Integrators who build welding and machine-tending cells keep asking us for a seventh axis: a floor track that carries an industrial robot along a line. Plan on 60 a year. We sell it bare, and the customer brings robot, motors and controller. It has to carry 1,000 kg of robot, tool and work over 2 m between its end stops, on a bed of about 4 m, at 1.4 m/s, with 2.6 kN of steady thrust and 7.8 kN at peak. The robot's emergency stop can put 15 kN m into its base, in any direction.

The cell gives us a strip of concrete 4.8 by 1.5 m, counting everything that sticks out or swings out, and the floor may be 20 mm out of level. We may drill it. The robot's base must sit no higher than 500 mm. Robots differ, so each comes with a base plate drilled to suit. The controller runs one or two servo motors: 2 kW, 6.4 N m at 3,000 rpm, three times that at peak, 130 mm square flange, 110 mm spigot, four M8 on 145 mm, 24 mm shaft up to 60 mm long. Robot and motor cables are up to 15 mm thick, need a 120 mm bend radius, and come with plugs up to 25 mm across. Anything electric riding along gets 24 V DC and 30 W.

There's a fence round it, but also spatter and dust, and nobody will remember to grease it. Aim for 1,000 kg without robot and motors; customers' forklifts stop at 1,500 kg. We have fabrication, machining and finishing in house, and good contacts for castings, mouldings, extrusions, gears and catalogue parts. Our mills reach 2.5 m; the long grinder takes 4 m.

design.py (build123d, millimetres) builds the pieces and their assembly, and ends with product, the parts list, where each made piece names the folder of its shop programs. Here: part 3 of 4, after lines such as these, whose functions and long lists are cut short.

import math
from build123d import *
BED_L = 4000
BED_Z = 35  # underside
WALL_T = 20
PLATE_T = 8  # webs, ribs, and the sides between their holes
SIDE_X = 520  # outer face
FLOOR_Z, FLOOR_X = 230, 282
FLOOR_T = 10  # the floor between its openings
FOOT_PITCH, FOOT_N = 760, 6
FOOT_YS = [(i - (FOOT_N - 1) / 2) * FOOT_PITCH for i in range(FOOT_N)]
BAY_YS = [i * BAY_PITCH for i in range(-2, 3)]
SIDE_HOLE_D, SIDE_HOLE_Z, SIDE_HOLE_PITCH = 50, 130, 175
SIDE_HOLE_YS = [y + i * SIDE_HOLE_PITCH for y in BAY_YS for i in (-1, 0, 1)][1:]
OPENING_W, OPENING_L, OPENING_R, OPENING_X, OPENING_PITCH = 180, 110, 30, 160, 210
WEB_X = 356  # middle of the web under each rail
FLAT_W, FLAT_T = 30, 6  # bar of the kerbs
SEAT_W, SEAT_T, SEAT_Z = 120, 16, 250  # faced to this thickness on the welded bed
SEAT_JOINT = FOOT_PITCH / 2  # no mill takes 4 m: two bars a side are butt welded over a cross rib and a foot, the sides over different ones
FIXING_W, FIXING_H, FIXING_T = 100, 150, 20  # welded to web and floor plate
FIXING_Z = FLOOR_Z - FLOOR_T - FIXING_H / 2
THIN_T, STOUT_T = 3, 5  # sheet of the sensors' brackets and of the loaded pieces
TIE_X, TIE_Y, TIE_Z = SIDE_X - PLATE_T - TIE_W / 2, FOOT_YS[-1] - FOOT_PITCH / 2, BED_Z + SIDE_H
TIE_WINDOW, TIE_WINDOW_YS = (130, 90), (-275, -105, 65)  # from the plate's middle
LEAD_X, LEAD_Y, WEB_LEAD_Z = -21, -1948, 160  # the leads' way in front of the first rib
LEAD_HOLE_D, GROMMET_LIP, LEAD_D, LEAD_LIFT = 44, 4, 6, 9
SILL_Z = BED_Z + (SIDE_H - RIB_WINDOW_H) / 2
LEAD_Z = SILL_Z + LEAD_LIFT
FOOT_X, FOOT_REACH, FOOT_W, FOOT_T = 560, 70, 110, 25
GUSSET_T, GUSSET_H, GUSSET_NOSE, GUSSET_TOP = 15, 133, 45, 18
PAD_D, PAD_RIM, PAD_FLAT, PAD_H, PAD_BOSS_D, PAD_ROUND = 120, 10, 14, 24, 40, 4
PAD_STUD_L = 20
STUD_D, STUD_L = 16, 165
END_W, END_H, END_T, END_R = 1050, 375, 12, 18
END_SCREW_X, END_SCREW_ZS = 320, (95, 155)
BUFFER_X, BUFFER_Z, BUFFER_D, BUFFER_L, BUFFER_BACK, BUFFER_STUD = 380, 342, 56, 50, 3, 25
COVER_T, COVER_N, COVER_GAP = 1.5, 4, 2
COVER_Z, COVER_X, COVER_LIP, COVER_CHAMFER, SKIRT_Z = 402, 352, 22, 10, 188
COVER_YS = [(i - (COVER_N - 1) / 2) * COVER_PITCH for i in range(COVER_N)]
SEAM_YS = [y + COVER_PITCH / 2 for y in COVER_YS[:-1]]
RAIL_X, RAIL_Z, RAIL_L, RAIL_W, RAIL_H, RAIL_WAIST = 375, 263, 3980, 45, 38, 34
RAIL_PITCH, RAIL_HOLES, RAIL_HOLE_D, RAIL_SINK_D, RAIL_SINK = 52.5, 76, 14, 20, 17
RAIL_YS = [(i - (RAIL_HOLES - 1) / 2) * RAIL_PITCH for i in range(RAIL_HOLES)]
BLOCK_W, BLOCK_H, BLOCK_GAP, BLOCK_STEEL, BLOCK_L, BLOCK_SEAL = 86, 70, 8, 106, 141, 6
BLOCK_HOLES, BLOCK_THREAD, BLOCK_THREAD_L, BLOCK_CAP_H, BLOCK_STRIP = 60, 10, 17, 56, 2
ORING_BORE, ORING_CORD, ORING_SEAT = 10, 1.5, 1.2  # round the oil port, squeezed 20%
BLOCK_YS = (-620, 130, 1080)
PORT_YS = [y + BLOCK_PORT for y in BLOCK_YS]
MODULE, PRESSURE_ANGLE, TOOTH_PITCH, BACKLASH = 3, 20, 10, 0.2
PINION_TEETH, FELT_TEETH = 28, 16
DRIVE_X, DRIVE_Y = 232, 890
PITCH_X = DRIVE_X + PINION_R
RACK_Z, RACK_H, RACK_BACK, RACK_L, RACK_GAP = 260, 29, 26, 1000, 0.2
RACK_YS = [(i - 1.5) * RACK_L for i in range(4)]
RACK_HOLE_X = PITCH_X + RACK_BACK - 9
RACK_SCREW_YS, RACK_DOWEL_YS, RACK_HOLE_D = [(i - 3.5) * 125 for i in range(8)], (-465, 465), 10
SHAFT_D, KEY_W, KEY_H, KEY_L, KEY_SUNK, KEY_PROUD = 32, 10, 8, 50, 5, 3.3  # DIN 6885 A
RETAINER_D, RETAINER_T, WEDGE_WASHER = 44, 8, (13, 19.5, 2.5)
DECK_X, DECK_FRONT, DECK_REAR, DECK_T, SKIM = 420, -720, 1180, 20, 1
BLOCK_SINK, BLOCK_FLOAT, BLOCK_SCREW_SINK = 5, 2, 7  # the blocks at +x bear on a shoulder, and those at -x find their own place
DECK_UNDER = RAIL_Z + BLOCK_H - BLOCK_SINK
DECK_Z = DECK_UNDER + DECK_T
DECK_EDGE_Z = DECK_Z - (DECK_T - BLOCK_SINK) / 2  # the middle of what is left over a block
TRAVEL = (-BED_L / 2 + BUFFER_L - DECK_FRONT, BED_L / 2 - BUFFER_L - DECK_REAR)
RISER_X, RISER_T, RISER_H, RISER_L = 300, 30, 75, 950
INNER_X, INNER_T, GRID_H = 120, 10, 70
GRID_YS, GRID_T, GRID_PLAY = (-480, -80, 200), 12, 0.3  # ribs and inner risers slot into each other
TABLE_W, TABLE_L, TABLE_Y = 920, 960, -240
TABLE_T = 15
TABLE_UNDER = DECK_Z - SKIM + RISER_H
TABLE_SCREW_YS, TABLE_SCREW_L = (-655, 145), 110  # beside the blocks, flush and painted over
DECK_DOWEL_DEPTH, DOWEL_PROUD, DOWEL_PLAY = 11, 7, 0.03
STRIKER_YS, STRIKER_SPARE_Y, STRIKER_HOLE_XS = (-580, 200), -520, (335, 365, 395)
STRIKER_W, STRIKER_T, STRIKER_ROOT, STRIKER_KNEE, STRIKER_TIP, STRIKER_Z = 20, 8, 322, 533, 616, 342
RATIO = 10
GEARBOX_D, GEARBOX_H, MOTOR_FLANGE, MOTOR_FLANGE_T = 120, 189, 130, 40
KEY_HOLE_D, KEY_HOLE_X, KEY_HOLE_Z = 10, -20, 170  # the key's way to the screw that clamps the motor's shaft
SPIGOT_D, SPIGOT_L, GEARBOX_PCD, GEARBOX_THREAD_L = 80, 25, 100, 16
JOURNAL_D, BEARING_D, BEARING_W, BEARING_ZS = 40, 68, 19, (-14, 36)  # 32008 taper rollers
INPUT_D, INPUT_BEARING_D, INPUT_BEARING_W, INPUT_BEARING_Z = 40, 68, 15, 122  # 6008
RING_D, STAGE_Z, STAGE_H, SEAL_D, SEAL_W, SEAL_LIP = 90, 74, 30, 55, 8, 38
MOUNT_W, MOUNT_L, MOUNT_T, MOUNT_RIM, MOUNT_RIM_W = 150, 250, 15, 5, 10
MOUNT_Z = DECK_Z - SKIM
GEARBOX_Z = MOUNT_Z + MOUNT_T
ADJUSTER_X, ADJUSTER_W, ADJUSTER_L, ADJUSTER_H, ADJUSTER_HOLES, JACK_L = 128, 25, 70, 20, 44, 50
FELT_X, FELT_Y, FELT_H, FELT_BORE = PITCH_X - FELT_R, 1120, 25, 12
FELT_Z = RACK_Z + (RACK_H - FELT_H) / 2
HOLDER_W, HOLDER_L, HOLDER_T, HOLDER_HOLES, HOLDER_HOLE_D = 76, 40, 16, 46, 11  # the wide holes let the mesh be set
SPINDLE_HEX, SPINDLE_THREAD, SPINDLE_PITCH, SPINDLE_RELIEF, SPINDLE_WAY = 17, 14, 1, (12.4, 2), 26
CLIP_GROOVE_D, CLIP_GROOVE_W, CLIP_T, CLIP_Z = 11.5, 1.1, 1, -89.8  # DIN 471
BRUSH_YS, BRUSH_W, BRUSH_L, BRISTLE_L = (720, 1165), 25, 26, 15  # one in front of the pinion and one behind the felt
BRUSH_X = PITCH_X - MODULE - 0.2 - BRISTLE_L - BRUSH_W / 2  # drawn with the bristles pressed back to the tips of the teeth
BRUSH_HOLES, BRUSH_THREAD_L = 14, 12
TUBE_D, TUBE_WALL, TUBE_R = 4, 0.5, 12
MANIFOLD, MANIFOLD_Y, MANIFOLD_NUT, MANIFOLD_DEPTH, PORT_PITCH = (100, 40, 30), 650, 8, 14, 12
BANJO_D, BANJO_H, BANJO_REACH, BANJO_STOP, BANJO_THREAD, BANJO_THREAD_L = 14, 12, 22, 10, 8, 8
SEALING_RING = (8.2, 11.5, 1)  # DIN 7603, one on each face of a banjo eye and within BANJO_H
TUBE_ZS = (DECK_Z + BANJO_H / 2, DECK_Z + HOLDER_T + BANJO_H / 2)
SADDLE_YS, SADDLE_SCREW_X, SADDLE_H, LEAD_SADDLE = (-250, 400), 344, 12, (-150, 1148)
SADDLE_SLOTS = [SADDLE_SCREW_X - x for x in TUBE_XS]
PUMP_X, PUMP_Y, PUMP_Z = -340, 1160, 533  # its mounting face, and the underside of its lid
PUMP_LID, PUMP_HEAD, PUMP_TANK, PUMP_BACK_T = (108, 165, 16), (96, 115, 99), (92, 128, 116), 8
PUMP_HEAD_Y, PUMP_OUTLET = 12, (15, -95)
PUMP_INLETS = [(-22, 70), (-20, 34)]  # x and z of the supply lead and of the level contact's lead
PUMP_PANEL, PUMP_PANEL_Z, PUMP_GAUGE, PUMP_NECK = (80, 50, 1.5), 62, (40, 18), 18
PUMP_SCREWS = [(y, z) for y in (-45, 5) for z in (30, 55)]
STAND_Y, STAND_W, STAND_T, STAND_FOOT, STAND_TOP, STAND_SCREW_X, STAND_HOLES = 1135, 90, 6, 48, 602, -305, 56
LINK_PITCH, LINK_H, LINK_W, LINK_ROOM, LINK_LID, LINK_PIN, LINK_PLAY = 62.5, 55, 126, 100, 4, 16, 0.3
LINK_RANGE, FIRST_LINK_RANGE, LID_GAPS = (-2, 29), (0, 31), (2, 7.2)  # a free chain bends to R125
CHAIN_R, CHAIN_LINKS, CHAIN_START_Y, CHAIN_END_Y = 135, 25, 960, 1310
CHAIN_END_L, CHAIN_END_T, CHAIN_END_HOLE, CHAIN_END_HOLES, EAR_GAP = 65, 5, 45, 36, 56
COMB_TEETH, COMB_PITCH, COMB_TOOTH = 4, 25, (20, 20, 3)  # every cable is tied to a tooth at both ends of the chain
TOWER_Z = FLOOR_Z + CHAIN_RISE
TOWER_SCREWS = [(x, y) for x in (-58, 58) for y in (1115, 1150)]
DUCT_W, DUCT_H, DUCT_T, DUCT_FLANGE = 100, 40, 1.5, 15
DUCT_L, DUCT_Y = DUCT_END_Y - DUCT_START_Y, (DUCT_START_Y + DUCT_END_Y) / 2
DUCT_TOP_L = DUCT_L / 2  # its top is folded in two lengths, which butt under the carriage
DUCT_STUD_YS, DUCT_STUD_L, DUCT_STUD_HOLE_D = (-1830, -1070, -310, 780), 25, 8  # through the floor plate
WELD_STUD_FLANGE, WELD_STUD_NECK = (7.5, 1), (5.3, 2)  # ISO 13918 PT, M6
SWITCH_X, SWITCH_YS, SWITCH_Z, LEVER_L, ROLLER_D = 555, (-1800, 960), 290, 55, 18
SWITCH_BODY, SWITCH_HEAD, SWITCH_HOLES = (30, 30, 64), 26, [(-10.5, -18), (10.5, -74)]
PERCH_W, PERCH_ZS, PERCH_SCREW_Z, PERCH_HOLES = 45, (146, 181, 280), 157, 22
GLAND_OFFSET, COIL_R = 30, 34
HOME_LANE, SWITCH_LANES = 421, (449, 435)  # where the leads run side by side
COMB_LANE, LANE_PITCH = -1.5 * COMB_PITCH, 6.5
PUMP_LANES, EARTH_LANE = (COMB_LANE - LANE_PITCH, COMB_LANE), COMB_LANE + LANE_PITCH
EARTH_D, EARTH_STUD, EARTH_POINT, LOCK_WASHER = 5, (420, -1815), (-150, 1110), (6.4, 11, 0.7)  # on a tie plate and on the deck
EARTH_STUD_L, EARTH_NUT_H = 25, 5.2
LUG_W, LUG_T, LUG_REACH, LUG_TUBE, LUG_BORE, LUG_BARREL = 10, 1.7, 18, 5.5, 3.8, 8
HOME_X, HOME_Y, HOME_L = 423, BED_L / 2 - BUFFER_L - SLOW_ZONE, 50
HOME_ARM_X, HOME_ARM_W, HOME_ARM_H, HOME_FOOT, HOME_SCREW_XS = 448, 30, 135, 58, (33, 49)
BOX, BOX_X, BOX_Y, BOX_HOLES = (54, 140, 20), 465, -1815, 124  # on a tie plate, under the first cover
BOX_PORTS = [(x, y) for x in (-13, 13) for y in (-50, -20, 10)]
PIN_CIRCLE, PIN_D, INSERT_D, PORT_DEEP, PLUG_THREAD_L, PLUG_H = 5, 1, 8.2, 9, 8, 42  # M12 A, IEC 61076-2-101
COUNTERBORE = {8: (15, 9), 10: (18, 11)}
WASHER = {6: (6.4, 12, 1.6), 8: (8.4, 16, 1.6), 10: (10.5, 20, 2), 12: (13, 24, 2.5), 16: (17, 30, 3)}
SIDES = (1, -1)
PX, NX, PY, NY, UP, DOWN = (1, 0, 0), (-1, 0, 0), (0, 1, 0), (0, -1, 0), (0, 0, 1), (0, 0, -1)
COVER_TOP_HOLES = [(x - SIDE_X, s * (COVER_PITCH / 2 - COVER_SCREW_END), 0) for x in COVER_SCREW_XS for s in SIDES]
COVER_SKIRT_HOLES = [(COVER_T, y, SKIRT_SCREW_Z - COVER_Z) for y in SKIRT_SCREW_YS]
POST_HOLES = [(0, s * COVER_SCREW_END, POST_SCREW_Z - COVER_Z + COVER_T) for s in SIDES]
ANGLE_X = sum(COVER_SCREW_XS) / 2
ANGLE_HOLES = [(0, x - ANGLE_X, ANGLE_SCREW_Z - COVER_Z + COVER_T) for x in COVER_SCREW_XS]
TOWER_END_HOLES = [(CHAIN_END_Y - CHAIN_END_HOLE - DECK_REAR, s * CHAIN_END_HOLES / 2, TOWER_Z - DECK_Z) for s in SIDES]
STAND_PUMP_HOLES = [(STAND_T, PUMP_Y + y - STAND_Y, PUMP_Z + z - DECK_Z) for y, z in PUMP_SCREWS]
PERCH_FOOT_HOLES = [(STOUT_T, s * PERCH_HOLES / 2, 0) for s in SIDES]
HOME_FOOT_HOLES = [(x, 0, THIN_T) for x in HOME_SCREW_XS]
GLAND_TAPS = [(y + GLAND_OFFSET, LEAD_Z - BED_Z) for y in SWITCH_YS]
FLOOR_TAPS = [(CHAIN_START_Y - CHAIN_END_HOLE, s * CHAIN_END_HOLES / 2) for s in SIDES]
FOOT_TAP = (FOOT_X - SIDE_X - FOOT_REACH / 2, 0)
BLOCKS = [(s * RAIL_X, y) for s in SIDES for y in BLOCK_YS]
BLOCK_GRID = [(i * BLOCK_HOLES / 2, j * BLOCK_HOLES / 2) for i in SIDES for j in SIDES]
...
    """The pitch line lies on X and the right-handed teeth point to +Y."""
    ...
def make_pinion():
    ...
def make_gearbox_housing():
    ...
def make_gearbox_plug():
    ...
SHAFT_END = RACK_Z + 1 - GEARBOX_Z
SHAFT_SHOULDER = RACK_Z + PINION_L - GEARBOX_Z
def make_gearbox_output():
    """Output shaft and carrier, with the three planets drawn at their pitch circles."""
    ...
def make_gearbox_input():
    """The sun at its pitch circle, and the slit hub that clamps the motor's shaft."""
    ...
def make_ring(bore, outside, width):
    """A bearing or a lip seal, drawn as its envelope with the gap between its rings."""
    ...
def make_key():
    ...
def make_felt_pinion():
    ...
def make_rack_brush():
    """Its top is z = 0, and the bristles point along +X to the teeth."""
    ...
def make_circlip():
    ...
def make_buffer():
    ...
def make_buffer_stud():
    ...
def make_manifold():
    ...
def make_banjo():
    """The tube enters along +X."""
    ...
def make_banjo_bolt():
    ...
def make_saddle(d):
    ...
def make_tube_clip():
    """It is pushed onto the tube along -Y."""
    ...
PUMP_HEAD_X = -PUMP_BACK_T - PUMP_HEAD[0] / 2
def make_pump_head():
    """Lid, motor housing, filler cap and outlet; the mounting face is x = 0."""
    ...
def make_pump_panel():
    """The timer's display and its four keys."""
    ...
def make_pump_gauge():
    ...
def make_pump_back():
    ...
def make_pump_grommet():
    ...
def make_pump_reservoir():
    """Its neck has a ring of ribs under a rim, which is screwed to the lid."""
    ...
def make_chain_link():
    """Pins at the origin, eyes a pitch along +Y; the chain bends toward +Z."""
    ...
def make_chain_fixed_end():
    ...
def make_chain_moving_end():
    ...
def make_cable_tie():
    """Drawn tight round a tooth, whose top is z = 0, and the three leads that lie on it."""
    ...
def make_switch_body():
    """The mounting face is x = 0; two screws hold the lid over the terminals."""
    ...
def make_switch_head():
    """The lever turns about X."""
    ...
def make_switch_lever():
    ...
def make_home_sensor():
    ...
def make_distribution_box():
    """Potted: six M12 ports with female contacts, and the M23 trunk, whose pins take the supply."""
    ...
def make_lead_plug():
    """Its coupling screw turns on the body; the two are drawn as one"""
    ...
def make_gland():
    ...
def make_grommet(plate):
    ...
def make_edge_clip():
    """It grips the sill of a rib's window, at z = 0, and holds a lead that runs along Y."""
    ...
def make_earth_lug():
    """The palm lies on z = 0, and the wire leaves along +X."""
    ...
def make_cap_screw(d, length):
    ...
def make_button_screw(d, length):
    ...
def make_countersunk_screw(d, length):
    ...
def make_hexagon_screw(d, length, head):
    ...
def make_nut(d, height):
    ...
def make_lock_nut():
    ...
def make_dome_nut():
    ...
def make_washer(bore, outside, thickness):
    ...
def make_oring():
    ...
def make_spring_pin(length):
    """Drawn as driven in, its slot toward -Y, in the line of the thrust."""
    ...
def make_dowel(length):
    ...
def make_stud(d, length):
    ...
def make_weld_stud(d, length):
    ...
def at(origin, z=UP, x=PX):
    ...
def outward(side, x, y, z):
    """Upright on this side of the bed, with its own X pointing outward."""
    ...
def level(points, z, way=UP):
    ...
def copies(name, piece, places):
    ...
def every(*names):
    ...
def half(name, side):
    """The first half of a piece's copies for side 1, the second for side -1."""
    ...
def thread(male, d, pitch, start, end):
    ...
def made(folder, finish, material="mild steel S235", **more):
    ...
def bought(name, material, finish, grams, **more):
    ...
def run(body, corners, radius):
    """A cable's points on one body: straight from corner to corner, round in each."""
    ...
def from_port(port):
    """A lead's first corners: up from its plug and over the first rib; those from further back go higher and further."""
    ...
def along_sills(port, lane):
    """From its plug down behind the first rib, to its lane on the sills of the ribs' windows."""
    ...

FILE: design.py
def through_chain(d, finish, lane, in_bed, z, on_carriage):
    """A lead's corners in the bed; through the web's grommet at z, up through the floor's, along duct and chain; and its corners on the carriage."""
    (x, y, _), rise, radius = in_bed[-1], LEAD_X + lane - COMB_LANE, 3.2 * d
    floor, comb, top = FLOOR_Z + DUCT_T + d / 2, FLOOR_Z + CHAIN_END_T + d / 2, TOWER_Z + CHAIN_END_T + d / 2
    in_duct = [(x, y, z), (rise, y, z), (rise, y, FLOOR_Z + 26), (rise, y + 50, FLOOR_Z + 26), (lane, y + 150, floor), (lane, CHAIN_START_Y - 150, floor),
               (lane, CHAIN_START_Y - 100, comb), (lane, CHAIN_START_Y - CHAIN_END_HOLE, comb)]
    in_chain = [[f"link {i + 1}", (lane, (a[0] + b[0]) / 2, (a[1] + b[1]) / 2), (0, (b[0] - a[0]) / LINK_PITCH, (b[1] - a[1]) / LINK_PITCH)]
                for i, (a, b) in enumerate(zip(CHAIN_PINS, CHAIN_PINS[1:]))]
    return {"d": d, "finish": finish, "through": run("bed", [*in_bed, *in_duct], radius) + in_chain
            + run("carriage", [(lane, CHAIN_END_Y - CHAIN_END_HOLE, top), (lane, on_carriage[0][1], top), *on_carriage], radius)}


def pump_lead(inlet, lane, port):
    """From its plug to the carriage, through the saddle at the deck's rear edge, and up to the pump's terminals."""
    (x, z), behind, low = inlet, LEAD_SADDLE[1] + SADDLE_SLOTS[1 - port], TUBE_ZS[0]
    pump_face = PUMP_Y + PUMP_HEAD_Y + PUMP_HEAD[1] / 2
    return through_chain(LEAD_D, "black rubber", lane, from_port(port), WEB_LEAD_Z,
                         [(lane - 25, behind, low + 50), (LEAD_SADDLE[0] + 35, behind, low), (LEAD_SADDLE[0] - 50, behind, low),
                          (PUMP_X + 34, behind + 36, PUMP_Z - 60), (PUMP_X + x, pump_face + 45, PUMP_Z + z), (PUMP_X + x, pump_face, PUMP_Z + z)])


def earth_lead():
    """It bonds the carriage to the bed, so that no fault current passes through the guide blocks."""
    (stud_x, stud_y), (x, y), lift = EARTH_STUD, EARTH_POINT, LUG_TUBE / 2
    over_rib = [(stud_x, stud_y - LUG_REACH, TIE_Z + lift), (stud_x, stud_y - LUG_REACH - 12, TIE_Z + lift), (stud_x, FOOT_YS[0] + 15, SEAT_Z + 4), (stud_x, LEAD_Y + 2, SEAT_Z + 4)]
    return through_chain(EARTH_D, "#7fb52a plastic", EARTH_LANE, over_rib, WEB_LEAD_Z + 9,
                         [(EARTH_LANE, LEAD_SADDLE[1], TOWER_Z - 60), (EARTH_LANE - 25, y, DECK_Z + 60), (x + LUG_REACH + 28, y, DECK_Z + lift), (x + LUG_REACH, y, DECK_Z + lift)])


def sensor_leads():
    """The near sensor stands beside the box; the far one's lead comes along the sills and up through its tie plate."""
    tail, z, window = HOME_X + HOME_L, DECK_EDGE_Z, TIE_Y + TIE_WINDOW_YS[-1]
    x, y, _ = plug = from_port(2)[0]
    near = [plug, (x, y, z), (tail + 20, y, z), (tail + 20, -HOME_Y, z), (tail, -HOME_Y, z)]
    far = [*along_sills(5, HOME_LANE), (HOME_LANE, window, LEAD_Z), (HOME_ARM_X, window, SEAT_Z), (tail + 20, HOME_Y - 50, z), (tail + 20, HOME_Y, z), (tail, HOME_Y, z)]
    return [{"d": 4, "finish": "black rubber", "through": run("bed", corners, 13)} for corners in (near, far)]


def switch_lead(y, lane, port):
    """One coil of spare length under the switch, then through the gland and along the inside of the bed."""
    x, top = SWITCH_X + SWITCH_BODY[0] / 2, SWITCH_Z - SWITCH_HEAD / 2 - SWITCH_BODY[2] - 13
    coil = [["bed", (x + 2 * i, y + COIL_R - COIL_R * math.cos(i * math.pi / 2), top - 42 - COIL_R * math.sin(i * math.pi / 2)),
             (0, math.sin(i * math.pi / 2), -math.cos(i * math.pi / 2))] for i in range(1, 5)]
    inside = run("bed", [(SIDE_X + 30, y + GLAND_OFFSET, LEAD_Z), (lane, y + GLAND_OFFSET, LEAD_Z), *reversed(along_sills(port, lane))], 19)
    return {"d": LEAD_D, "finish": "black rubber", "through": [["bed", (x, y, top), DOWN], ["bed", (x, y, top - 42), DOWN], *coil, *inside]}


def chain_pose(travel, rest):
    turns = chain_turns(travel)
    bent = [i for i, turn in enumerate(turns) if turn > max(turns) - 0.1]
    return {f"chain {i + 1}": round(turn - rest[i], 3) for i, turn in enumerate(turns) if i not in (bent[1], bent[-2])}


def stroke(start, end, seconds):
    count, rest = round(2 * abs(end - start) / LINK_PITCH), chain_turns(0)
    times = [seconds * math.acos(1 - 2 * i / count) / math.pi for i in range(count + 1)]
    travels = [start + (end - start) * i / count for i in range(1, count + 1)]
    return [{"move": {"track": travel, **chain_pose(travel, rest)}, "seconds": round(b - a, 3), "steady": True} for travel, a, b in zip(travels, times, times[1:])]


if __name__ == "__main__":
    feet = [(s * FOOT_X, y) for s in SIDES for y in FOOT_YS]
    rail_holes = [(s * RAIL_X, y) for s in SIDES for y in RAIL_YS]
    end_holes = [((s * END_SCREW_X, e * (BED_L / 2 + END_T), z), e) for e in SIDES for s in SIDES for z in END_SCREW_ZS]
    buffers = [at((s * BUFFER_X, e * BED_L / 2, BUFFER_Z), (0, -e, 0)) for e in SIDES for s in SIDES]
    covers = [outward(s, SIDE_X, y, COVER_Z) for s in SIDES for y in COVER_YS]
    posts = [outward(s, SIDE_X - PLATE_T, y, COVER_Z - COVER_T) for s in SIDES for y in SEAM_YS]
    angles = [at((s * ANGLE_X, e * BED_L / 2, COVER_Z - COVER_T), x=(0, e, 0)) for e in SIDES for s in SIDES]
    perches = [at((SIDE_X, y, PERCH_SCREW_Z)) for y in SWITCH_YS]
    switches = [at((SWITCH_X, y, SWITCH_Z)) for y in SWITCH_YS]
    home_arms = [at((HOME_ARM_X, e * HOME_Y, TIE_Z)) for e in (-1, 1)]
    box_top = TIE_Z + BOX[2]
    duct_studs = [(0, y) for y in DUCT_STUD_YS]
    strike_pads = [at((s * STRIKE_X, y, BUFFER_Z), (0, e, 0), (-e, 0, 0)) for e, y in zip(SIDES, (DECK_REAR, DECK_FRONT)) for s in SIDES]
    comb_reach = CHAIN_END_L + COMB_TOOTH[1] / 2
    ties = [(COMB_LANE, CHAIN_START_Y - comb_reach, FLOOR_Z + CHAIN_END_T), (COMB_LANE, CHAIN_END_Y - comb_reach, TOWER_Z + CHAIN_END_T)]
    gearboxes = [outward(s, DRIVE_X, DRIVE_Y, GEARBOX_Z) for s in SIDES]
    drives = [(s * DRIVE_X, DRIVE_Y) for s in SIDES]
    felts = [(s * FELT_X, FELT_Y) for s in SIDES]
    oil_ports = [(s * RAIL_X, y, DECK_Z, PY if y == PORT_YS[2] else (s, 0, 0)) for s in SIDES for y in PORT_YS] + [(x, y, DECK_Z + HOLDER_T, PY) for x, y in felts]
    low_tubes, high_tubes = ([at((0, MANIFOLD_Y, z), (0, 0, s), (s, 0, 0)) for s in SIDES] for z in TUBE_ZS)
    tower, stand, pump = at((0, DECK_REAR, DECK_Z), x=PY), at((PUMP_X, STAND_Y, DECK_Z)), at((PUMP_X, PUMP_Y, PUMP_Z))
    table_top = TABLE_UNDER + TABLE_T
    jack_x = DRIVE_X - MOUNT_W / 2 - JACK_L
    jack_z = MOUNT_Z + ADJUSTER_H / 2
    earths = [at((*EARTH_STUD, TIE_Z), x=NY), at((*EARTH_POINT, DECK_Z))]
    earth_head = Pos(0, 0, LUG_T + LOCK_WASHER[2])
    clips = [(lane, rib) for lane, y in zip((HOME_LANE, *SWITCH_LANES), (HOME_Y, *SWITCH_YS)) for rib in range(FOOT_N) if FOOT_YS[rib] < y]

    assembly = Compound(children=[
        *copies("Cross rib", make_cross_rib(), [at((0, y + PLATE_T / 2, BED_Z), NY) for y in FOOT_YS]),  # Cross rib
        *copies("Web", make_web(), [at((s * WEB_X - PLATE_T / 2, 0, BED_Z), PX, PY) for s in SIDES]),  # Web
        at((SIDE_X - PLATE_T, 0, BED_Z), PX, PY) * make_switch_side_plate(),  # Switch side plate-1
        at((-SIDE_X, 0, BED_Z), PX, PY) * make_side_plate(),  # Side plate-1
        *copies("Side sleeve", make_side_sleeve(), [at((s * (SIDE_X - WALL_T), y, SIDE_HOLE_Z), (s, 0, 0), PY) for s in SIDES for y in SIDE_HOLE_YS]),  # Side sleeve
        at((0, 0, FLOOR_Z - FLOOR_T), x=PY) * make_floor_plate(),  # Floor plate-1
        *copies("Floor frame", make_floor_frame(), [at((s * OPENING_X, y, FLOOR_Z - WALL_T), x=PY) for s in SIDES for y in BAY_YS]),  # Floor frame
        *copies("Tie plate", make_tie_plate(), [at((s * TIE_X, e * TIE_Y, TIE_Z - STOUT_T / 2), (0, 0, -e * s), (0, e, 0)) for s in SIDES for e in (-1, 1)]),  # Tie plate
        *copies("Kerb", make_kerb(), [at((s * (FLOOR_X + FLAT_T / 2), 0, FLOOR_Z - FLOOR_T), x=PY) for s in SIDES]),  # Kerb
        *copies("Left seat", make_left_seat(), [at((s * RAIL_X, -s * BED_L / 2, SEAT_Z), x=(0, -s, 0)) for s in SIDES]),  # Left seat
        *copies("Right seat", make_right_seat(), [at((s * RAIL_X, s * BED_L / 2, SEAT_Z), x=(0, s, 0)) for s in SIDES]),  # Right seat
        *copies("Fixing block", make_fixing_block(), [at((s * (WEB_X - (PLATE_T + FIXING_W) / 2), (e * (BED_L - FIXING_T) + s * FIXING_T) / 2, FIXING_Z), (0, -s, 0), (s, 0, 0))
                                                      for e in SIDES for s in SIDES]),  # Fixing block
        *copies("Foot base", make_foot_base(), [outward(s, SIDE_X + FOOT_REACH / 2, y, BED_Z) for s in SIDES for y in FOOT_YS]),  # Foot base
        *copies("Foot gusset", make_foot_gusset(), [at((s * SIDE_X, y + s * dy, BED_Z), (0, -s, 0), (s, 0, 0)) for s in SIDES for y in FOOT_YS for dy in (FOOT_W / 2 + GUSSET_T, -FOOT_W / 2)]),  # Foot gusset
        *copies("Cover post", make_cover_post(), posts),  # Cover post
        *copies("Post screw", make_countersunk_screw(6, 16), [post * Pos(PLATE_T) * place for post in posts for place in facing(POST_HOLES, PX)]),  # Post screw
        *copies("Foot pad", make_foot_pad(), level(feet, 0)),  # Foot pad
        *copies("Foot stud", make_stud(STUD_D, STUD_L), level(feet, PAD_H - PAD_STUD_L + STUD_L)),  # Foot stud
        *copies("Pad nut", make_nut(STUD_D, 8), level(feet, PAD_H)),  # Pad nut
        *copies("Foot lock nut", make_nut(STUD_D, 8), level(feet, BED_Z + FOOT_T)),  # Foot lock nut
        *copies("Rail", make_rail(), [at((s * RAIL_X, 0, RAIL_Z), x=PY) for s in SIDES]),  # Rail
        *copies("Rail screw", make_cap_screw(12, 35), level(rail_holes, RAIL_Z + RAIL_H - RAIL_SINK)),  # Rail screw
        *copies("Rail cap", make_rail_cap(), level(rail_holes, RAIL_Z + RAIL_H)),  # Rail cap
        *copies("Rack", make_rack(), [at((s * PITCH_X, 0, RACK_Z), x=(0, s, 0)) for s in SIDES]),  # Rack
        *copies("Rack screw", make_cap_screw(8, 30), level([(s * RACK_HOLE_X, y + dy) for s in SIDES for y in RACK_YS for dy in RACK_SCREW_YS], RACK_Z + RACK_H - COUNTERBORE[8][1])),  # Rack screw
        *copies("Rack dowel", make_spring_pin(35), level([(s * RACK_HOLE_X, y + dy) for s in SIDES for y in RACK_YS for dy in RACK_DOWEL_YS], SEAT_Z)),  # Rack dowel
        *copies("Duct", make_duct(), level([(0, DUCT_Y + e * DUCT_TOP_L / 2) for e in SIDES], FLOOR_Z)),  # Duct
        at((0, DUCT_Y, FLOOR_Z), x=PY) * make_duct_bottom(),  # Duct bottom-1
        *copies("Duct stud", make_weld_stud(6, DUCT_STUD_L), level(duct_studs, FLOOR_Z, DOWN)),  # Duct stud
        *copies("Duct washer", make_washer(*WASHER[6]), level(duct_studs, FLOOR_Z - FLOOR_T, DOWN)),  # Duct washer
        *copies("Duct nut", make_lock_nut(), level(duct_studs, FLOOR_Z - FLOOR_T - WASHER[6][2], DOWN)),  # Duct nut
        at((BOX_X, BOX_Y, TIE_Z)) * make_distribution_box(),  # Distribution box-1
        *copies("Box screw", make_cap_screw(5, 25), level([(BOX_X, BOX_Y + s * BOX_HOLES / 2) for s in SIDES], box_top)),  # Box screw
        *copies("Lead plug", make_lead_plug(), level([(BOX_X + x, BOX_Y + y) for x, y in BOX_PORTS], box_top)),  # Lead plug
        at((LEAD_X, LEAD_Y, FLOOR_Z - FLOOR_T)) * make_grommet(FLOOR_T),  # Floor grommet-1
        at((WEB_X - PLATE_T / 2, LEAD_Y, WEB_LEAD_Z), PX, PY) * make_grommet(PLATE_T),  # Web grommet-1
        *copies("Edge clip", make_edge_clip(), [at((lane, FOOT_YS[rib], SILL_Z)) for lane, rib in clips]),  # Edge clip
        *copies("Earth lug", make_earth_lug(), earths),  # Earth lug
        *copies("Earth washer", make_washer(*LOCK_WASHER), [earth * Pos(0, 0, LUG_T) for earth in earths]),  # Earth washer
        earths[0] * Pos(0, 0, EARTH_STUD_L - STOUT_T - 2) * make_stud(6, EARTH_STUD_L),  # Earth stud-1
        *copies("Earth nut", make_nut(6, EARTH_NUT_H), [earths[0] * earth_head * Pos(0, 0, z) for z in (0, EARTH_NUT_H)]),  # Earth nut
        earths[1] * earth_head * make_cap_screw(6, 12),  # Earth screw-1
        *copies("Sensor bracket", make_sensor_bracket(), home_arms),  # Sensor bracket
        *copies("Sensor bracket screw", make_cap_screw(5, 10), [arm * Pos(point) for arm in home_arms for point in HOME_FOOT_HOLES]),  # Sensor bracket screw
        *copies("Home sensor", make_home_sensor(), [arm * at((HOME_X - HOME_ARM_X, 0, DECK_EDGE_Z - TIE_Z), PX, PY) for arm in home_arms]),  # Home sensor
        *copies("Sensor nut", make_nut(12, 6), [arm * at((x, 0, DECK_EDGE_Z - TIE_Z), PX, PY) for arm in home_arms for x in (THIN_T / 2, -THIN_T / 2 - 6)]),  # Sensor nut
        *copies("End plate", make_end_plate(), [at((0, e * BED_L / 2, BED_Z), (0, e, 0), (-e, 0, 0)) for e in SIDES]),  # End plate
        *copies("End washer", make_washer(*WASHER[16]), [at(point, (0, e, 0)) for point, e in end_holes]),  # End washer
        *copies("End screw", make_cap_screw(16, 35), [at(point, (0, e, 0)) * Pos(0, 0, WASHER[16][2]) for point, e in end_holes]),  # End screw
        *copies("Buffer", make_buffer(), buffers),  # Buffer
        *copies("Buffer stud", make_buffer_stud(), buffers),  # Buffer stud
        *copies("Buffer nut", make_dome_nut(), [buffer * at((0, 0, -END_T), DOWN) for buffer in buffers]),  # Buffer nut
        *copies("Cover angle", make_cover_angle(), angles),  # Cover angle
        *copies("Angle screw", make_cap_screw(5, 12), [angle * Pos(-STOUT_T) * place for angle in angles for place in facing(ANGLE_HOLES, NX)]),  # Angle screw
        *copies("Cover", make_cover(), covers),  # Cover
        *copies("Cover screw", make_button_screw(5, 8), [cover * place for cover in covers for place in facing(COVER_TOP_HOLES, UP)]),  # Cover screw
        *copies("Skirt screw", make_button_screw(5, 8), [cover * place for cover in covers for place in facing(COVER_SKIRT_HOLES, PX)]),  # Skirt screw
        *copies("Switch bracket", make_switch_bracket(), perches),  # Switch bracket
        *copies("Switch bracket screw", make_cap_screw(5, 12), [perch * place for perch in perches for place in facing(PERCH_FOOT_HOLES, PX)]),  # Switch bracket screw
        *copies("Limit switch", make_switch_body(), switches),  # Limit switch
        *copies("Switch head", make_switch_head(), switches),  # Switch head
        *copies("Switch lever", make_switch_lever(), switches),  # Switch lever
        *copies("Switch screw", make_cap_screw(4, 35), [switch * place for switch in switches for place in facing([(SWITCH_BODY[0], y, z) for y, z in SWITCH_HOLES], PX)]),  # Switch screw
        *copies("Cable gland", make_gland(), facing([(SIDE_X, y, BED_Z + z) for y, z in GLAND_TAPS], PX)),  # Cable gland
        *copies("Guide block", make_guide_block(), [at((x, y, RAIL_Z), x=PY) for x, y in BLOCKS]),  # Guide block
        *copies("Block seal", make_block_seal(), [at((x, y, RAIL_Z), x=PY) for x, y in BLOCKS]),  # Block seal
        *copies("Port ring", make_oring(), level(OIL_PORTS, RAIL_Z + BLOCK_H - ORING_SEAT / 2)),  # Port ring
        at((0, 0, DECK_UNDER)) * make_deck(),  # Deck-1
        *copies("Block screw", make_cap_screw(BLOCK_THREAD, 20), level(BLOCK_SCREWS, DECK_Z - BLOCK_SCREW_SINK)),  # Block screw
        *copies("Strike pad", make_strike_pad(), strike_pads),  # Strike pad
        *copies("Strike pad screw", make_countersunk_screw(6, 25), [pad * Pos(point) for pad in strike_pads for point in STRIKE_SCREWS]),  # Strike pad screw
        *copies("Riser", make_riser(), [at((s * RISER_X, TABLE_Y, DECK_Z - SKIM), x=PY) for s in SIDES]),  # Riser
        *copies("Inner riser", make_inner_riser(), [at((s * INNER_X, TABLE_Y, TABLE_UNDER), PX, PY) for s in SIDES]),  # Inner riser
        *copies("Plate rib", make_plate_rib(), [at((0, y, TABLE_UNDER), NY) for y in GRID_YS]),  # Plate rib
        at((0, TABLE_Y, TABLE_UNDER)) * make_robot_plate(),  # Robot plate-1
        *copies("Plate dowel", make_dowel(20), level(TABLE_DOWELS, DECK_Z - SKIM - DOWEL_PROUD)),  # Plate dowel
        *copies("Plate screw", make_countersunk_screw(16, TABLE_SCREW_L), level(TABLE_SCREWS, table_top)),  # Plate screw
        *copies("Striker", make_striker(), [at((STRIKER_KNEE, y, TABLE_UNDER)) for y in STRIKER_YS]),  # Striker
        *copies("Striker screw", make_cap_screw(8, 16), level([(x, y) for y in STRIKER_YS for x in STRIKER_HOLE_XS], table_top - COUNTERBORE[8][1])),  # Striker screw
        *copies("Gearbox plate", make_gearbox_plate(), level(drives, MOUNT_Z)),  # Gearbox plate
        *copies("Gearbox housing", make_gearbox_housing(), gearboxes),  # Gearbox housing
        *copies("Gearbox plug", make_gearbox_plug(), [box * at((KEY_HOLE_X, MOTOR_FLANGE / 2, KEY_HOLE_Z), PY) for box in gearboxes]),  # Gearbox plug
        *copies("Gearbox output", make_gearbox_output(), gearboxes),  # Gearbox output
        *copies("Gearbox input", make_gearbox_input(), gearboxes),  # Gearbox input
        *copies("Output bearing", make_ring(JOURNAL_D, BEARING_D, BEARING_W), [box * Pos(0, 0, z) for box in gearboxes for z in BEARING_ZS]),  # Output bearing
        *copies("Input bearing", make_ring(INPUT_D, INPUT_BEARING_D, INPUT_BEARING_W), [box * Pos(0, 0, INPUT_BEARING_Z) for box in gearboxes]),  # Input bearing
        *copies("Output seal", make_ring(SEAL_LIP, SEAL_D, SEAL_W), [box * Pos(0, 0, 1 - SPIGOT_L) for box in gearboxes]),  # Output seal
        *copies("Gearbox screw", make_cap_screw(8, 20), level([(x + dx, y + dy) for x, y in drives for dx, dy in GEARBOX_HOLES], MOUNT_Z + COUNTERBORE[8][1], DOWN)),  # Gearbox screw
        *copies("Key", make_key(), [box * at((SHAFT_D / 2 - KEY_SUNK, 0, (SHAFT_END + SHAFT_SHOULDER) / 2), PX, UP) for box in gearboxes]),  # Key
        *copies("Pinion", make_pinion(), [outward(s, DRIVE_X, DRIVE_Y, RACK_Z) for s in SIDES]),  # Pinion
        *copies("Pinion retainer", make_pinion_retainer(), level(drives, RACK_Z, DOWN)),  # Pinion retainer
        *copies("Wedge washer", make_washer(*WEDGE_WASHER), level(drives, RACK_Z - RETAINER_T, DOWN)),  # Wedge washer
        *copies("Pinion screw", make_hexagon_screw(12, 30, 7.5), level(drives, RACK_Z - RETAINER_T - WEDGE_WASHER[2], DOWN)),  # Pinion screw
        *copies("Mount washer", make_washer(*WASHER[10]), level(MOUNT_SCREWS, GEARBOX_Z)),  # Mount washer
        *copies("Mount screw", make_cap_screw(10, 30), level(MOUNT_SCREWS, GEARBOX_Z + WASHER[10][2])),  # Mount screw
        *copies("Adjuster", make_adjuster(), [outward(s, ADJUSTER_X, DRIVE_Y, MOUNT_Z) for s in SIDES]),  # Adjuster
        *copies("Adjuster screw", make_cap_screw(8, 35), level(ADJUSTER_SCREWS, MOUNT_Z + ADJUSTER_H)),  # Adjuster screw
        *copies("Jack screw", make_hexagon_screw(8, JACK_L, 5.3), [at((s * jack_x, DRIVE_Y, jack_z), (-s, 0, 0), PY) for s in SIDES]),  # Jack screw
        *copies("Jack nut", make_nut(8, 4), [at((s * (ADJUSTER_X - ADJUSTER_W / 2), DRIVE_Y, jack_z), (-s, 0, 0), PY) for s in SIDES]),  # Jack nut
        *copies("Felt holder", make_felt_holder(), level(felts, DECK_Z)),  # Felt holder
        *copies("Felt spindle", make_felt_spindle(), level(felts, DECK_Z)),  # Felt spindle
        *copies("Felt pinion", make_felt_pinion(), [outward(s, FELT_X, FELT_Y, FELT_Z) for s in SIDES]),  # Felt pinion
        *copies("Felt washer", make_washer(*WASHER[12]), level(felts, DECK_Z + CLIP_Z + CLIP_GROOVE_W)),  # Felt washer
        *copies("Circlip", make_circlip(), level(felts, DECK_Z + CLIP_Z + (CLIP_GROOVE_W - CLIP_T) / 2)),  # Circlip
        *copies("Holder washer", make_washer(*WASHER[8]), level(HOLDER_SCREWS, DECK_Z + HOLDER_T)),  # Holder washer
        *copies("Holder screw", make_cap_screw(8, 30), level(HOLDER_SCREWS, DECK_Z + HOLDER_T + WASHER[8][2])),  # Holder screw
        *copies("Rack brush", make_rack_brush(), [outward(s, BRUSH_X, y, DECK_UNDER) for y in BRUSH_YS for s in SIDES]),  # Rack brush
        *copies("Brush screw", make_cap_screw(5, 30), level(BRUSH_SCREWS, DECK_Z)),  # Brush screw
        at((0, MANIFOLD_Y, DECK_Z)) * make_manifold(),  # Manifold-1
        *copies("Manifold screw", make_cap_screw(5, 40), level(MANIFOLD_SCREWS, DECK_Z + MANIFOLD[2])),  # Manifold screw
        *copies("Front tube", make_front_tube(), low_tubes),  # Front tube
        *copies("Middle tube", make_middle_tube(), low_tubes),  # Middle tube
        *copies("Rear tube", make_rear_tube(), low_tubes),  # Rear tube
        *copies("Felt tube", make_felt_tube(), high_tubes),  # Felt tube
        high_tubes[0] * make_feed_tube(),  # Feed tube-1
        *copies("Banjo", make_banjo(), [at((x, y, z), x=way) for x, y, z, way in oil_ports]),  # Banjo

        *copies("Sealing ring", make_washer(*SEALING_RING), [at((x, y, z + dz)) for dz in (0, BANJO_H - SEALING_RING[2]) for x, y, z, _ in oil_ports]),  # Sealing ring
        *copies("Banjo bolt", make_banjo_bolt(), [at((x, y, z + BANJO_H), x=way) for x, y, z, way in oil_ports]),  # Banjo bolt
        *copies("Tube saddle", make_saddle(TUBE_D), [outward(s, SADDLE_SCREW_X, y, DECK_Z) for s in SIDES for y in SADDLE_YS]),  # Tube saddle
        at((*LEAD_SADDLE, DECK_Z), x=NY) * make_saddle(LEAD_D),  # Lead saddle-1
        at((*TUBE_CLIP_SCREW, DECK_Z)) * make_tube_clip(),  # Tube clip-1
        *copies("Saddle screw", make_cap_screw(5, 25), level(SADDLE_SCREWS + [LEAD_SADDLE, TUBE_CLIP_SCREW], DECK_Z + SADDLE_H)),  # Saddle screw
        stand * make_pump_bracket(),  # Pump bracket-1
        *copies("Pump bracket screw", make_cap_screw(8, 20), level(STAND_SCREWS, DECK_Z + STAND_T)),  # Pump bracket screw
        pump * make_pump_head(),  # Pump head-1
        pump * at((-PUMP_BACK_T - PUMP_HEAD[0], PUMP_HEAD_Y, PUMP_PANEL_Z), NX, NY) * make_pump_panel(),  # Pump panel-1
        pump * at((PUMP_HEAD_X + 14, PUMP_HEAD_Y - PUMP_HEAD[1] / 2, 66), NY) * make_pump_gauge(),  # Pump gauge-1
        pump * make_pump_back(),  # Pump back-1
        pump * make_pump_reservoir(),  # Pump reservoir-1
        *copies("Pump grommet", make_pump_grommet(), [pump * at((x, PUMP_HEAD_Y + PUMP_HEAD[1] / 2, z), PY) for x, z in PUMP_INLETS]),  # Pump grommet
        *copies("Pump screw", make_cap_screw(6, 12), [stand * place for place in facing(STAND_PUMP_HOLES, PX)]),  # Pump screw
        tower * make_chain_bracket(),  # Chain bracket-1
        *copies("Bracket rib", make_bracket_rib(), [at((STOUT_T / 2, DECK_REAR - STOUT_T, DECK_Z + STOUT_T), NX, NY), at((STOUT_T / 2, DECK_REAR, TOWER_Z - STOUT_T), NX, PY)]),  # Bracket rib
        *copies("Chain bracket screw", make_cap_screw(8, 20), level(TOWER_SCREWS, DECK_Z + STOUT_T)),  # Chain bracket screw
        at((0, *CHAIN_PINS[0])) * make_chain_fixed_end(),  # Chain fixed end-1
        *copies("Chain link", make_chain_link(), [Location((0, *pin), (way, 0, 0)) for pin, way in zip(CHAIN_PINS, headings(CHAIN_PINS))]),  # Chain link
        at((0, *CHAIN_PINS[-1]), DOWN) * make_chain_moving_end(),  # Chain moving end-1
        *copies("Fixed end screw", make_countersunk_screw(6, 16), level([(x, y) for y, x in FLOOR_TAPS], FLOOR_Z + CHAIN_END_T)),  # Fixed end screw
        *copies("Moving end screw", make_countersunk_screw(6, 20), [tower * Pos(0, 0, CHAIN_END_T) * place for place in facing(TOWER_END_HOLES, UP)]),  # Moving end screw
        *copies("Moving end nut", make_lock_nut(), [tower * Pos(0, 0, -STOUT_T) * place for place in facing(TOWER_END_HOLES, DOWN)]),  # Moving end nut
        *copies("Cable tie", make_cable_tie(), [at(point) for point in ties]),  # Cable tie
    ])

    YELLOW, BLACK, BLACKENED = "#f0be14 paint", "#17171a paint", "blackened steel"
    GUIDE = "roller profile rail 45, 3980 long, with three square blocks, 92 kN"
    GEARBOX = "planetary gearbox 120, ratio 10, 210 N m, for a 130 frame servo motor"
    PUMP = "electric oil pump 24 V DC 30 W, 1 litre, with fuse, timer, level contact and screw terminals"
    CHAIN = "closed cable chain 35 x 100, R125, 25 links with lids that open, end fittings with tie combs"
    BUFFER = "polyurethane buffer 56 x 50, stud M12"
    SWITCH = "roller lever limit switch 250 V 5 A, 1 NC positive opening and 1 NO, screw terminals"
    S355 = "structural steel S355"
    black_screws = {"Rail screw": "M12x35", "Rack screw": "M8x30", "End screw": "M16x35", "Block screw": "M10x20", "Striker screw": "M8x16",
                    "Gearbox screw": "M8x20", "Mount screw": "M10x30", "Adjuster screw": "M8x35", "Holder screw": "M8x30", "Manifold screw": "M5x40",
                    "Saddle screw": "M5x25", "Pump bracket screw": "M8x20", "Pump screw": "M6x12", "Chain bracket screw": "M8x20", "Box screw": "M5x25",
                    "Brush screw": "M5x30", "Sensor bracket screw": "M5x10", "Angle screw": "M5x12", "Switch bracket screw": "M5x12", "Switch screw": "M4x35"}
    flush_screws = {"Post screw": "M6x16", "Strike pad screw": "M6x25", "Fixed end screw": "M6x16", "Moving end screw": "M6x20"}
    pinion_turn = 360 / (PINION_TEETH * TOOTH_PITCH)
    rest = chain_turns(0)
    links = every("Chain link")
    side_plates = {1: "Switch side plate-1", -1: "Side plate-1"}
    numbered_sides = list(enumerate(SIDES, 1))
    tube_ends = [f"{name} tube-{n}" for n in (1, 2) for name in ("Front", "Middle", "Rear")] + every("Felt tube")

    def gearbox_parts(n, s):
        return [f"{name}-{n}" for name in ("Gearbox housing", "Gearbox plug", "Gearbox output", "Gearbox input", "Input bearing", "Output seal")] + half("Output bearing", s)

    product = {
        "name": "Seventh-axis robot floor track",
        "yearly": 60,
        "pieces": {
            "Cross rib": made("cross_rib", YELLOW), "Web": made("web", YELLOW),
            "Side plate": made("side_plate", YELLOW), "Switch side plate": made("switch_side_plate", YELLOW),
            "Side sleeve": made("side_sleeve", YELLOW), "Floor frame": made("floor_frame", YELLOW),
            "Floor plate": made("floor_plate", YELLOW), "Kerb": made("kerb", YELLOW),
            "Left seat": made("left_seat", YELLOW), "Right seat": made("right_seat", YELLOW),
            "Fixing block": made("fixing_block", YELLOW), "Tie plate": made("tie_plate", YELLOW),
            "Foot base": made("foot_base", YELLOW, threads=[thread(False, STUD_D, 2, [*FOOT_TAP, 0], [*FOOT_TAP, FOOT_T])]),
            "Foot gusset": made("foot_gusset", YELLOW), "Cover post": made("cover_post", BLACK),
            "Foot pad": made("foot_pad", "zinc steel", "steel C45"), "End plate": made("end_plate", YELLOW, S355),
            "Cover": made("cover", BLACK), "Cover angle": made("cover_angle", BLACK),
            "Duct": made("duct", BLACK), "Duct bottom": made("duct_bottom", BLACK),
            "Sensor bracket": made("sensor_bracket", BLACK), "Switch bracket": made("switch_bracket", BLACK),
            "Deck": made("deck", "#2a2424 paint"), "Strike pad": made("strike_pad", BLACKENED), "Robot plate": made("robot_plate", "#7f8064 paint", S355),
            "Riser": made("riser", BLACK), "Inner riser": made("inner_riser", BLACK, S355), "Plate rib": made("plate_rib", BLACK, S355),
            "Striker": made("striker", YELLOW), "Gearbox plate": made("gearbox_plate", BLACKENED), "Adjuster": made("adjuster", BLACKENED),
            "Pinion retainer": made("pinion_retainer", BLACKENED, "steel C45"),
            "Felt holder": made("felt_holder", BLACKENED),
            "Felt spindle": made("felt_spindle", BLACKENED, "free-cutting steel 11SMnPb30",
                                 threads=[thread(True, SPINDLE_THREAD, SPINDLE_PITCH, [0, 0, SPINDLE_RELIEF[1]], [0, 0, HOLDER_T]), thread(False, BANJO_THREAD, 1, [0, 0, HOLDER_T], [0, 0, -1])]),
            "Chain bracket": made("chain_bracket", BLACK), "Bracket rib": made("bracket_rib", BLACK), "Pump bracket": made("pump_bracket", BLACK),
            **{f"{name} tube": made(f"{name.lower()}_tube", "copper", "copper") for name in ("Front", "Middle", "Rear", "Felt", "Feed")},
            "Rail": bought(GUIDE, "bearing steel", BLACKENED, 39700),
            "Guide block": bought(GUIDE, "bearing steel", "ground steel", 3100, threads=[thread(False, BLOCK_THREAD, 1.5, [x, y, BLOCK_H], [x, y, BLOCK_H - BLOCK_THREAD_L]) for x, y in BLOCK_GRID]),
            "Block seal": bought(GUIDE, "rubber NBR", "#b3202a plastic", 60),
            "Rail cap": bought("rail screw cap C12", "PA6", "#1f7a55 plastic", 1),
            "Rack": bought("helical rack module 3, 29 x 29, hardened and ground, set of four matched lengths of 1000, outer ends cut back to 3980 overall", "steel C45", BLACKENED, 22600),
            "Pinion": bought("helical pinion module 3, 28 teeth, left hand, bore 32 H6 with keyway, case hardened, flanks ground to quality 6", "hardened steel", "ground steel", 1700),
            "Gearbox housing": bought(GEARBOX, "steel", "aluminium", 6000,  # a steel body and an aluminium flange, drawn as one
                                      threads=[thread(False, 8, 1.25, [x, y, 0], [x, y, GEARBOX_THREAD_L]) for x, y in GEARBOX_HOLES]
                                      + [thread(False, 8, 1.25, [x, y, GEARBOX_H], [x, y, GEARBOX_H - GEARBOX_THREAD_L]) for x, y in MOTOR_HOLES]),
            "Gearbox output": bought(GEARBOX, "hardened steel", "ground steel", 2750, threads=[thread(False, 12, 1.75, [0, 0, SHAFT_END], [0, 0, SHAFT_END + 28])]),
            "Gearbox input": bought(GEARBOX, "hardened steel", "ground steel", 760), "Gearbox plug": bought(GEARBOX, "PA6", "#d9d9d2 plastic", 1),
            "Output bearing": bought(GEARBOX, "bearing steel", "ground steel", 280), "Input bearing": bought(GEARBOX, "bearing steel", "ground steel", 190),
            "Output seal": bought(GEARBOX, "rubber NBR", "black rubber", 15),
            "Key": bought("parallel key DIN6885 A 10 x 8 x 50, steel C45", "steel C45", "bright steel", 30),
            "Felt pinion": bought("felt lubricating pinion module 3, 16 teeth, left hand", "felt", "#e8e2cf plastic", 20),
            "Rack brush": bought("block brush 25 x 26 x 68, nylon bristles 22 long on one side, two M5 inserts", "PA6", "black plastic", 55,
                                 threads=[thread(False, 5, 0.8, [0, s * BRUSH_HOLES / 2, 0], [0, s * BRUSH_HOLES / 2, -BRUSH_THREAD_L]) for s in SIDES]),
            "Circlip": bought("shaft circlip DIN 471 12 x 1, groove 11.5 x 1.1", "spring steel", "blackened spring steel", 0.5),
            "Buffer": bought(BUFFER, "rubber", "#c4202a plastic", 130),
            "Buffer stud": bought(BUFFER, "steel", "zinc steel", 85, threads=[thread(True, 12, 1.75, [0, 0, 0], [0, 0, -BUFFER_STUD])]),
            "Manifold": bought("oil metering manifold, 8 outlets for 4 mm tube", "aluminium", "aluminium", 270),
            "Banjo": bought("banjo eye M8 for 4 mm tube, with olive", "brass", "brass", 12),
            "Banjo bolt": bought("banjo bolt M8 x 1", "brass", "brass", 10, threads=[thread(True, BANJO_THREAD, 1, [0, 0, -BANJO_H], [0, 0, -BANJO_H - BANJO_THREAD_L])]),
            "Tube saddle": bought("tube saddle for two 4 mm tubes", "PA6", "black plastic", 4), "Tube clip": bought("tube clip for one 4 mm tube", "aluminium", "aluminium", 5),
            "Port ring": {"bought": "ORING 10x1.5", "material": "rubber NBR"},
            "Sealing ring": bought("flat sealing ring DIN 7603 8 x 11.5 x 1, copper, for M8", "copper, annealed", "copper", 0.45),
            "Pump head": bought(PUMP, "ABS", "#f2cd2a plastic", 1850), "Pump panel": bought(PUMP, "PC", "#3a3550 plastic", 7), "Pump gauge": bought(PUMP, "steel", "chrome", 45),
            "Pump back": bought(PUMP, "steel", "#e6e6e6 paint", 500, threads=[thread(False, 6, 1, [0, y, z], [-PUMP_BACK_T, y, z]) for y, z in PUMP_SCREWS]),
            "Pump reservoir": bought(PUMP, "PC", "#4a3a30 plastic", 200), "Pump grommet": bought(PUMP, "rubber", "black rubber", 2),
            "Chain fixed end": bought(CHAIN, "PA6-GF30", "#26272b plastic", 100), "Chain link": bought(CHAIN, "PA6-GF30", "#26272b plastic", 170),
            "Chain moving end": bought(CHAIN, "PA6-GF30", "#26272b plastic", 100),
            "Limit switch": bought(SWITCH, "zinc", "#a9a79c paint", 110), "Switch head": bought(SWITCH, "zinc", "#33382f paint", 40),
            "Switch lever": bought(SWITCH, "steel", "zinc steel", 40),
            "Home sensor": bought("inductive sensor M12, 24 V PNP, opening, 4 mm, with lead", "brass, nickel plated", "nickel", 40, threads=[thread(True, 12, 1, [0, 0, 0], [0, 0, HOME_L])]),
            "Distribution box": bought("passive distribution box IP67, 24 V, six M12 A sockets of 2 A, M23 supply connector with 19 pins", "PA6", "black plastic", 280,
                                       threads=[thread(False, 12, 1, [x, y, BOX[2]], [x, y, BOX[2] - PORT_DEEP]) for x, y in BOX_PORTS]),
            "Lead plug": bought("circular cable plug M12 A, 4 pins, straight, 4 A", "pa66", "black plastic", 14, threads=[thread(True, 12, 1, [0, 0, 0], [0, 0, -PLUG_THREAD_L])]),
            "Cable tie": bought("nylon ratchet strap 4.8 wide, 220 N, drawn tight round a flat bundle", "pa66", "black plastic", 1),
            "Cable gland": {"bought": "GLAND M12", "finish": "black plastic"},
            "Floor grommet": bought("rubber grommet for a 44 mm hole, 44 x 36, 10 mm plate", "rubber NBR", "black rubber", 14),
            "Web grommet": bought("rubber grommet for a 44 mm hole, 44 x 36, 8 mm plate", "rubber NBR", "black rubber", 13),
            "Edge clip": bought("edge clip for 8 mm plate, with cable tie", "PA6", "black plastic", 3),
            "Lead saddle": bought("cable saddle for two 6 mm leads", "PA6", "black plastic", 4),
            "Earth lug": bought("bare ring terminal 6 mm2, M6", "copper, tinned", "tin", 2.1),
            "Earth washer": bought("serrated lock washer DIN 6798 A 6.4", "spring steel", "zinc steel", 0.4),
            "Earth stud": {"bought": "ROD M6x25"}, "Earth screw": {"bought": "ISO4762 M6x12"}, "Earth nut": {"bought": "ISO4032 M6"},
            **{name: {"bought": f"ISO4762 {size}", "finish": BLACKENED} for name, size in black_screws.items()},
            **{name: {"bought": f"ISO10642 {size}", "finish": BLACKENED} for name, size in flush_screws.items()},
            "Plate screw": bought("countersunk socket screw M16 x 110, ISO 10642, class 10.9", "steel", "#7f8064 paint", 190, threads=[thread(True, 16, 2, [0, 0, -66], [0, 0, -TABLE_SCREW_L])]),
            "Duct stud": bought("weld stud M6 x 25, ISO 13918 PT, steel 4.8, copper plated", "mild steel S235", "copper plated steel", 4.6,
                                threads=[thread(True, 6, 1, [0, 0, WELD_STUD_NECK[1]], [0, 0, DUCT_STUD_L])]),
            "Duct washer": {"bought": "ISO7089 M6"}, "Duct nut": {"bought": "ISO7040 M6"},
            **{name: {"bought": "ISO7380 M5x8", "finish": "zinc steel"} for name in ("Cover screw", "Skirt screw")},
            "Pinion screw": {"bought": "ISO4017 M12x30", "finish": BLACKENED}, "Jack screw": {"bought": "ISO4017 M8x50", "finish": BLACKENED},
            "Foot stud": {"bought": "ROD M16x165"}, "Pad nut": {"bought": "ISO4035 M16"}, "Foot lock nut": {"bought": "ISO4035 M16"},
            "Buffer nut": {"bought": "DIN1587 M12"}, "Moving end nut": {"bought": "ISO7040 M6"}, "Jack nut": {"bought": "ISO4035 M8"}, "Sensor nut": {"bought": "ISO4035 M12x1"},
            "End washer": {"bought": "ISO7089 M16", "finish": BLACKENED}, "Mount washer": {"bought": "ISO7089 M10", "finish": BLACKENED},
            "Holder washer": {"bought": "ISO7089 M8", "finish": BLACKENED}, "Felt washer": {"bought": "ISO7089 M12"},
            "Wedge washer": bought("wedge lock washer pair DIN 25201, M12", "hardened steel", "zinc steel", 3),
            "Rack dowel": bought("slotted spring pin ISO 8752 8 x 35, heavy duty", "spring steel", "oiled spring steel", 7.8),
            "Plate dowel": {"bought": "ISO2338 8x20"},
        },
        "bodies": {
            "bed": [],
            "carriage": ["Deck-1", "Robot plate-1", "Manifold-1", "Feed tube-1", "Pump bracket-1", "Pump head-1", "Pump back-1", "Pump reservoir-1", "Chain bracket-1", "Chain moving end-1",
                         "Pump panel-1", "Pump gauge-1", "Tube clip-1", "Cable tie-2", "Lead saddle-1", "Earth lug-2", "Earth washer-2", "Earth screw-1",
                         *every("Port ring", "Plate dowel", "Sealing ring", "Moving end nut", "Strike pad", "Strike pad screw", "Gearbox plug"),
                         *every("Guide block", "Block seal", "Block screw", "Riser", "Inner riser", "Plate rib", "Plate screw", "Striker", "Striker screw",
                                "Gearbox plate", "Gearbox housing", "Output bearing", "Input bearing", "Output seal", "Gearbox screw", "Mount washer", "Mount screw",
                                "Adjuster", "Adjuster screw", "Jack screw", "Jack nut", "Felt holder", "Felt spindle", "Felt washer", "Circlip", "Holder washer", "Holder screw", "Rack brush", "Brush screw",
                                "Manifold screw", "Front tube", "Middle tube", "Rear tube", "Felt tube", "Banjo", "Banjo bolt", "Tube saddle", "Saddle screw",
                                "Pump bracket screw", "Pump grommet", "Pump screw", "Bracket rib", "Chain bracket screw", "Moving end screw")],
            **{f"pinion {n}": [f"{name}-{n}" for name in ("Pinion", "Gearbox output", "Key", "Pinion retainer", "Wedge washer", "Pinion screw")] for n in (1, 2)},
            **{f"input {n}": [f"Gearbox input-{n}"] for n in (1, 2)},
            **{f"felt {n}": [f"Felt pinion-{n}"] for n in (1, 2)},
            **{f"lever {n}": [f"Switch lever-{n}"] for n in (1, 2)},
            **{f"link {i}": [link] for i, link in enumerate(links, 1)},
        },
        "joins": [
            # MAG fillet welds, stitched along the long seams
            *([rib, other, "weld"] for rib in every("Cross rib") for other in ("Web-1", "Web-2", "Floor plate-1", *side_plates.values())),
            *([sleeve, side_plates[s], "weld"] for s in SIDES for sleeve in half("Side sleeve", s)),
            *([copy, "Floor plate-1", "weld"] for copy in every("Floor frame", "Kerb")),
            *([f"{hand} seat-{n}", rib, "weld"] for n, s in numbered_sides for hand, way in (("Left", -1), ("Right", 1))
              for rib, y in zip(every("Cross rib"), FOOT_YS) if way * (s * y + SEAT_JOINT) >= 0),
            *([f"{hand} seat-{n}", f"{other}-{n}", "weld"] for n in (1, 2) for hand in ("Left", "Right") for other in ("Web", "Kerb")),
            *([f"Left seat-{n}", f"Right seat-{n}", "weld"] for n in (1, 2)),  # bevelled, and filled through the whole bar
            *([plate, other, "weld"] for n, s in numbered_sides for plate, ribs in zip(half("Tie plate", s), ((1, 2), (FOOT_N - 1, FOOT_N)))
              for other in (f"Web-{n}", side_plates[s], *(f"Cross rib-{i}" for i in ribs))),
            *([block, other, "weld"] for i, block in enumerate(every("Fixing block")) for other in (f"Web-{i % 2 + 1}", "Floor plate-1")),
            *([copy, side_plates[s], "weld"] for s in SIDES for name in ("Foot base", "Foot gusset") for copy in half(name, s)),
            *([gusset, f"Foot base-{i // 2 + 1}", "weld"] for i, gusset in enumerate(every("Foot gusset"))),
            *([copy, "Duct bottom-1", "weld"] for copy in every("Duct", "Duct stud")),  # spot welds along the flanges; the studs by capacitor discharge
            *([copy, "Robot plate-1", "weld"] for copy in every("Riser", "Inner riser", "Plate rib")),
            *([rib, riser, "weld"] for rib in every("Plate rib") for riser in every("Riser", "Inner riser")),
            *([rib, "Chain bracket-1", "weld"] for rib in every("Bracket rib")),
            *([cap, f"Rail-{n}", "press"] for n, s in numbered_sides for cap in half("Rail cap", s)),
            *([dowel, f"Rack-{n}", "press"] for n, s in numbered_sides for dowel in half("Rack dowel", s)),
            *([f"Plate dowel-{n}", f"Riser-{n}", "press"] for n in (1, 2)),  # m6 in H7, shut in between two blind holes
            *([clip, f"Cross rib-{rib + 1}", "clamp"] for clip, (_, rib) in zip(every("Edge clip"), clips)),
            ["Floor grommet-1", "Floor plate-1", "snap"], ["Web grommet-1", "Web-1", "snap"],
            *([f"Circlip-{n}", f"Felt spindle-{n}", "snap"] for n in (1, 2)),
            ["Cable tie-1", "Chain fixed end-1", "tie"], ["Cable tie-2", "Chain moving end-1", "tie"],
            # compression fittings, whose nuts squeeze an olive onto the tube and can be undone
            *([tube, other, "crimp"] for tube, banjo in zip(tube_ends, every("Banjo")) for other in ("Manifold-1", banjo)),
            ["Feed tube-1", "Manifold-1", "crimp"], ["Feed tube-1", "Pump head-1", "crimp"],
        ],
        "joints": [
            {"name": "track", "type": "slide", "on": "bed", "moves": "carriage", "at": [RAIL_X, BLOCK_YS[1], RAIL_Z + RAIL_H], "axis": PY, "range": TRAVEL},
            *({"name": f"{name} {n}", "type": "hinge", "on": "carriage", "moves": f"{name} {n}", "at": [s * x, y, z], "axis": UP} for n, s in numbered_sides
              for name, x, y, z in (("pinion", DRIVE_X, DRIVE_Y, GEARBOX_Z), ("input", DRIVE_X, DRIVE_Y, GEARBOX_Z + INPUT_BEARING_Z), ("felt", FELT_X, FELT_Y, FELT_Z))),
            *({"name": f"lever {n}", "type": "hinge", "on": "bed", "moves": f"lever {n}", "at": [SWITCH_X + SWITCH_BODY[0], y, SWITCH_Z], "axis": [s, 0, 0], "range": [0, 70]}
              for (n, s), y in zip(numbered_sides, SWITCH_YS)),  # a lever springs back to the middle from either side; only the working side is listed
            *({"name": f"chain {i + 1}", "type": "hinge", "on": f"link {i}" if i else "bed", "moves": f"link {i + 1}", "at": [0, *pin], "axis": PX,
               "range": [round(end - turn, 1) for end in (LINK_RANGE if i else FIRST_LINK_RANGE)], "limp": True} for i, (pin, turn) in enumerate(zip(CHAIN_PINS, rest))),
        ],
        "loops": [{"between": [f"link {CHAIN_LINKS}", "carriage"], "at": [0, *CHAIN_PINS[-1]], "axis": PX}],
        # Over-travel: the soft limits act first. 250 mm before the buffers the deck covers a sensor, and there the cabinet's speed monitor stops
        # the drives if they do more than 0.35 m/s. From 1.4 m/s, 1380 kg are down to that in 191 mm (20 ms, then 7.8 kN); the switch is touched at 221
        # and cuts the drives. The buffers take what is left, 85 J, with some 5 kN each; an end plate bears twice that.
        # A power cut can bring a full-speed hit of 1,350 J, which they don't take: shock absorbers and their plate have yet to be worked out.
        "stops": [{"joint": "track", "at": TRAVEL[0], "between": ["Strike pad-3", "Buffer-3"]}, {"joint": "track", "at": TRAVEL[1], "between": ["Strike pad-1", "Buffer-1"]}],
        "couples": [couple for n, s in numbered_sides for couple in (
            {"follows": f"pinion {n}", "drive": "track", "ratio": -s * pinion_turn, "between": [f"Pinion-{n}", f"Rack-{n}"]},
            {"follows": f"input {n}", "drive": f"pinion {n}", "ratio": RATIO, "between": [f"Gearbox input-{n}", f"Gearbox output-{n}"], "unit": True},
            {"follows": f"felt {n}", "drive": "track", "ratio": -s * pinion_turn * PINION_TEETH / FELT_TEETH, "between": [f"Felt pinion-{n}", f"Rack-{n}"]})],
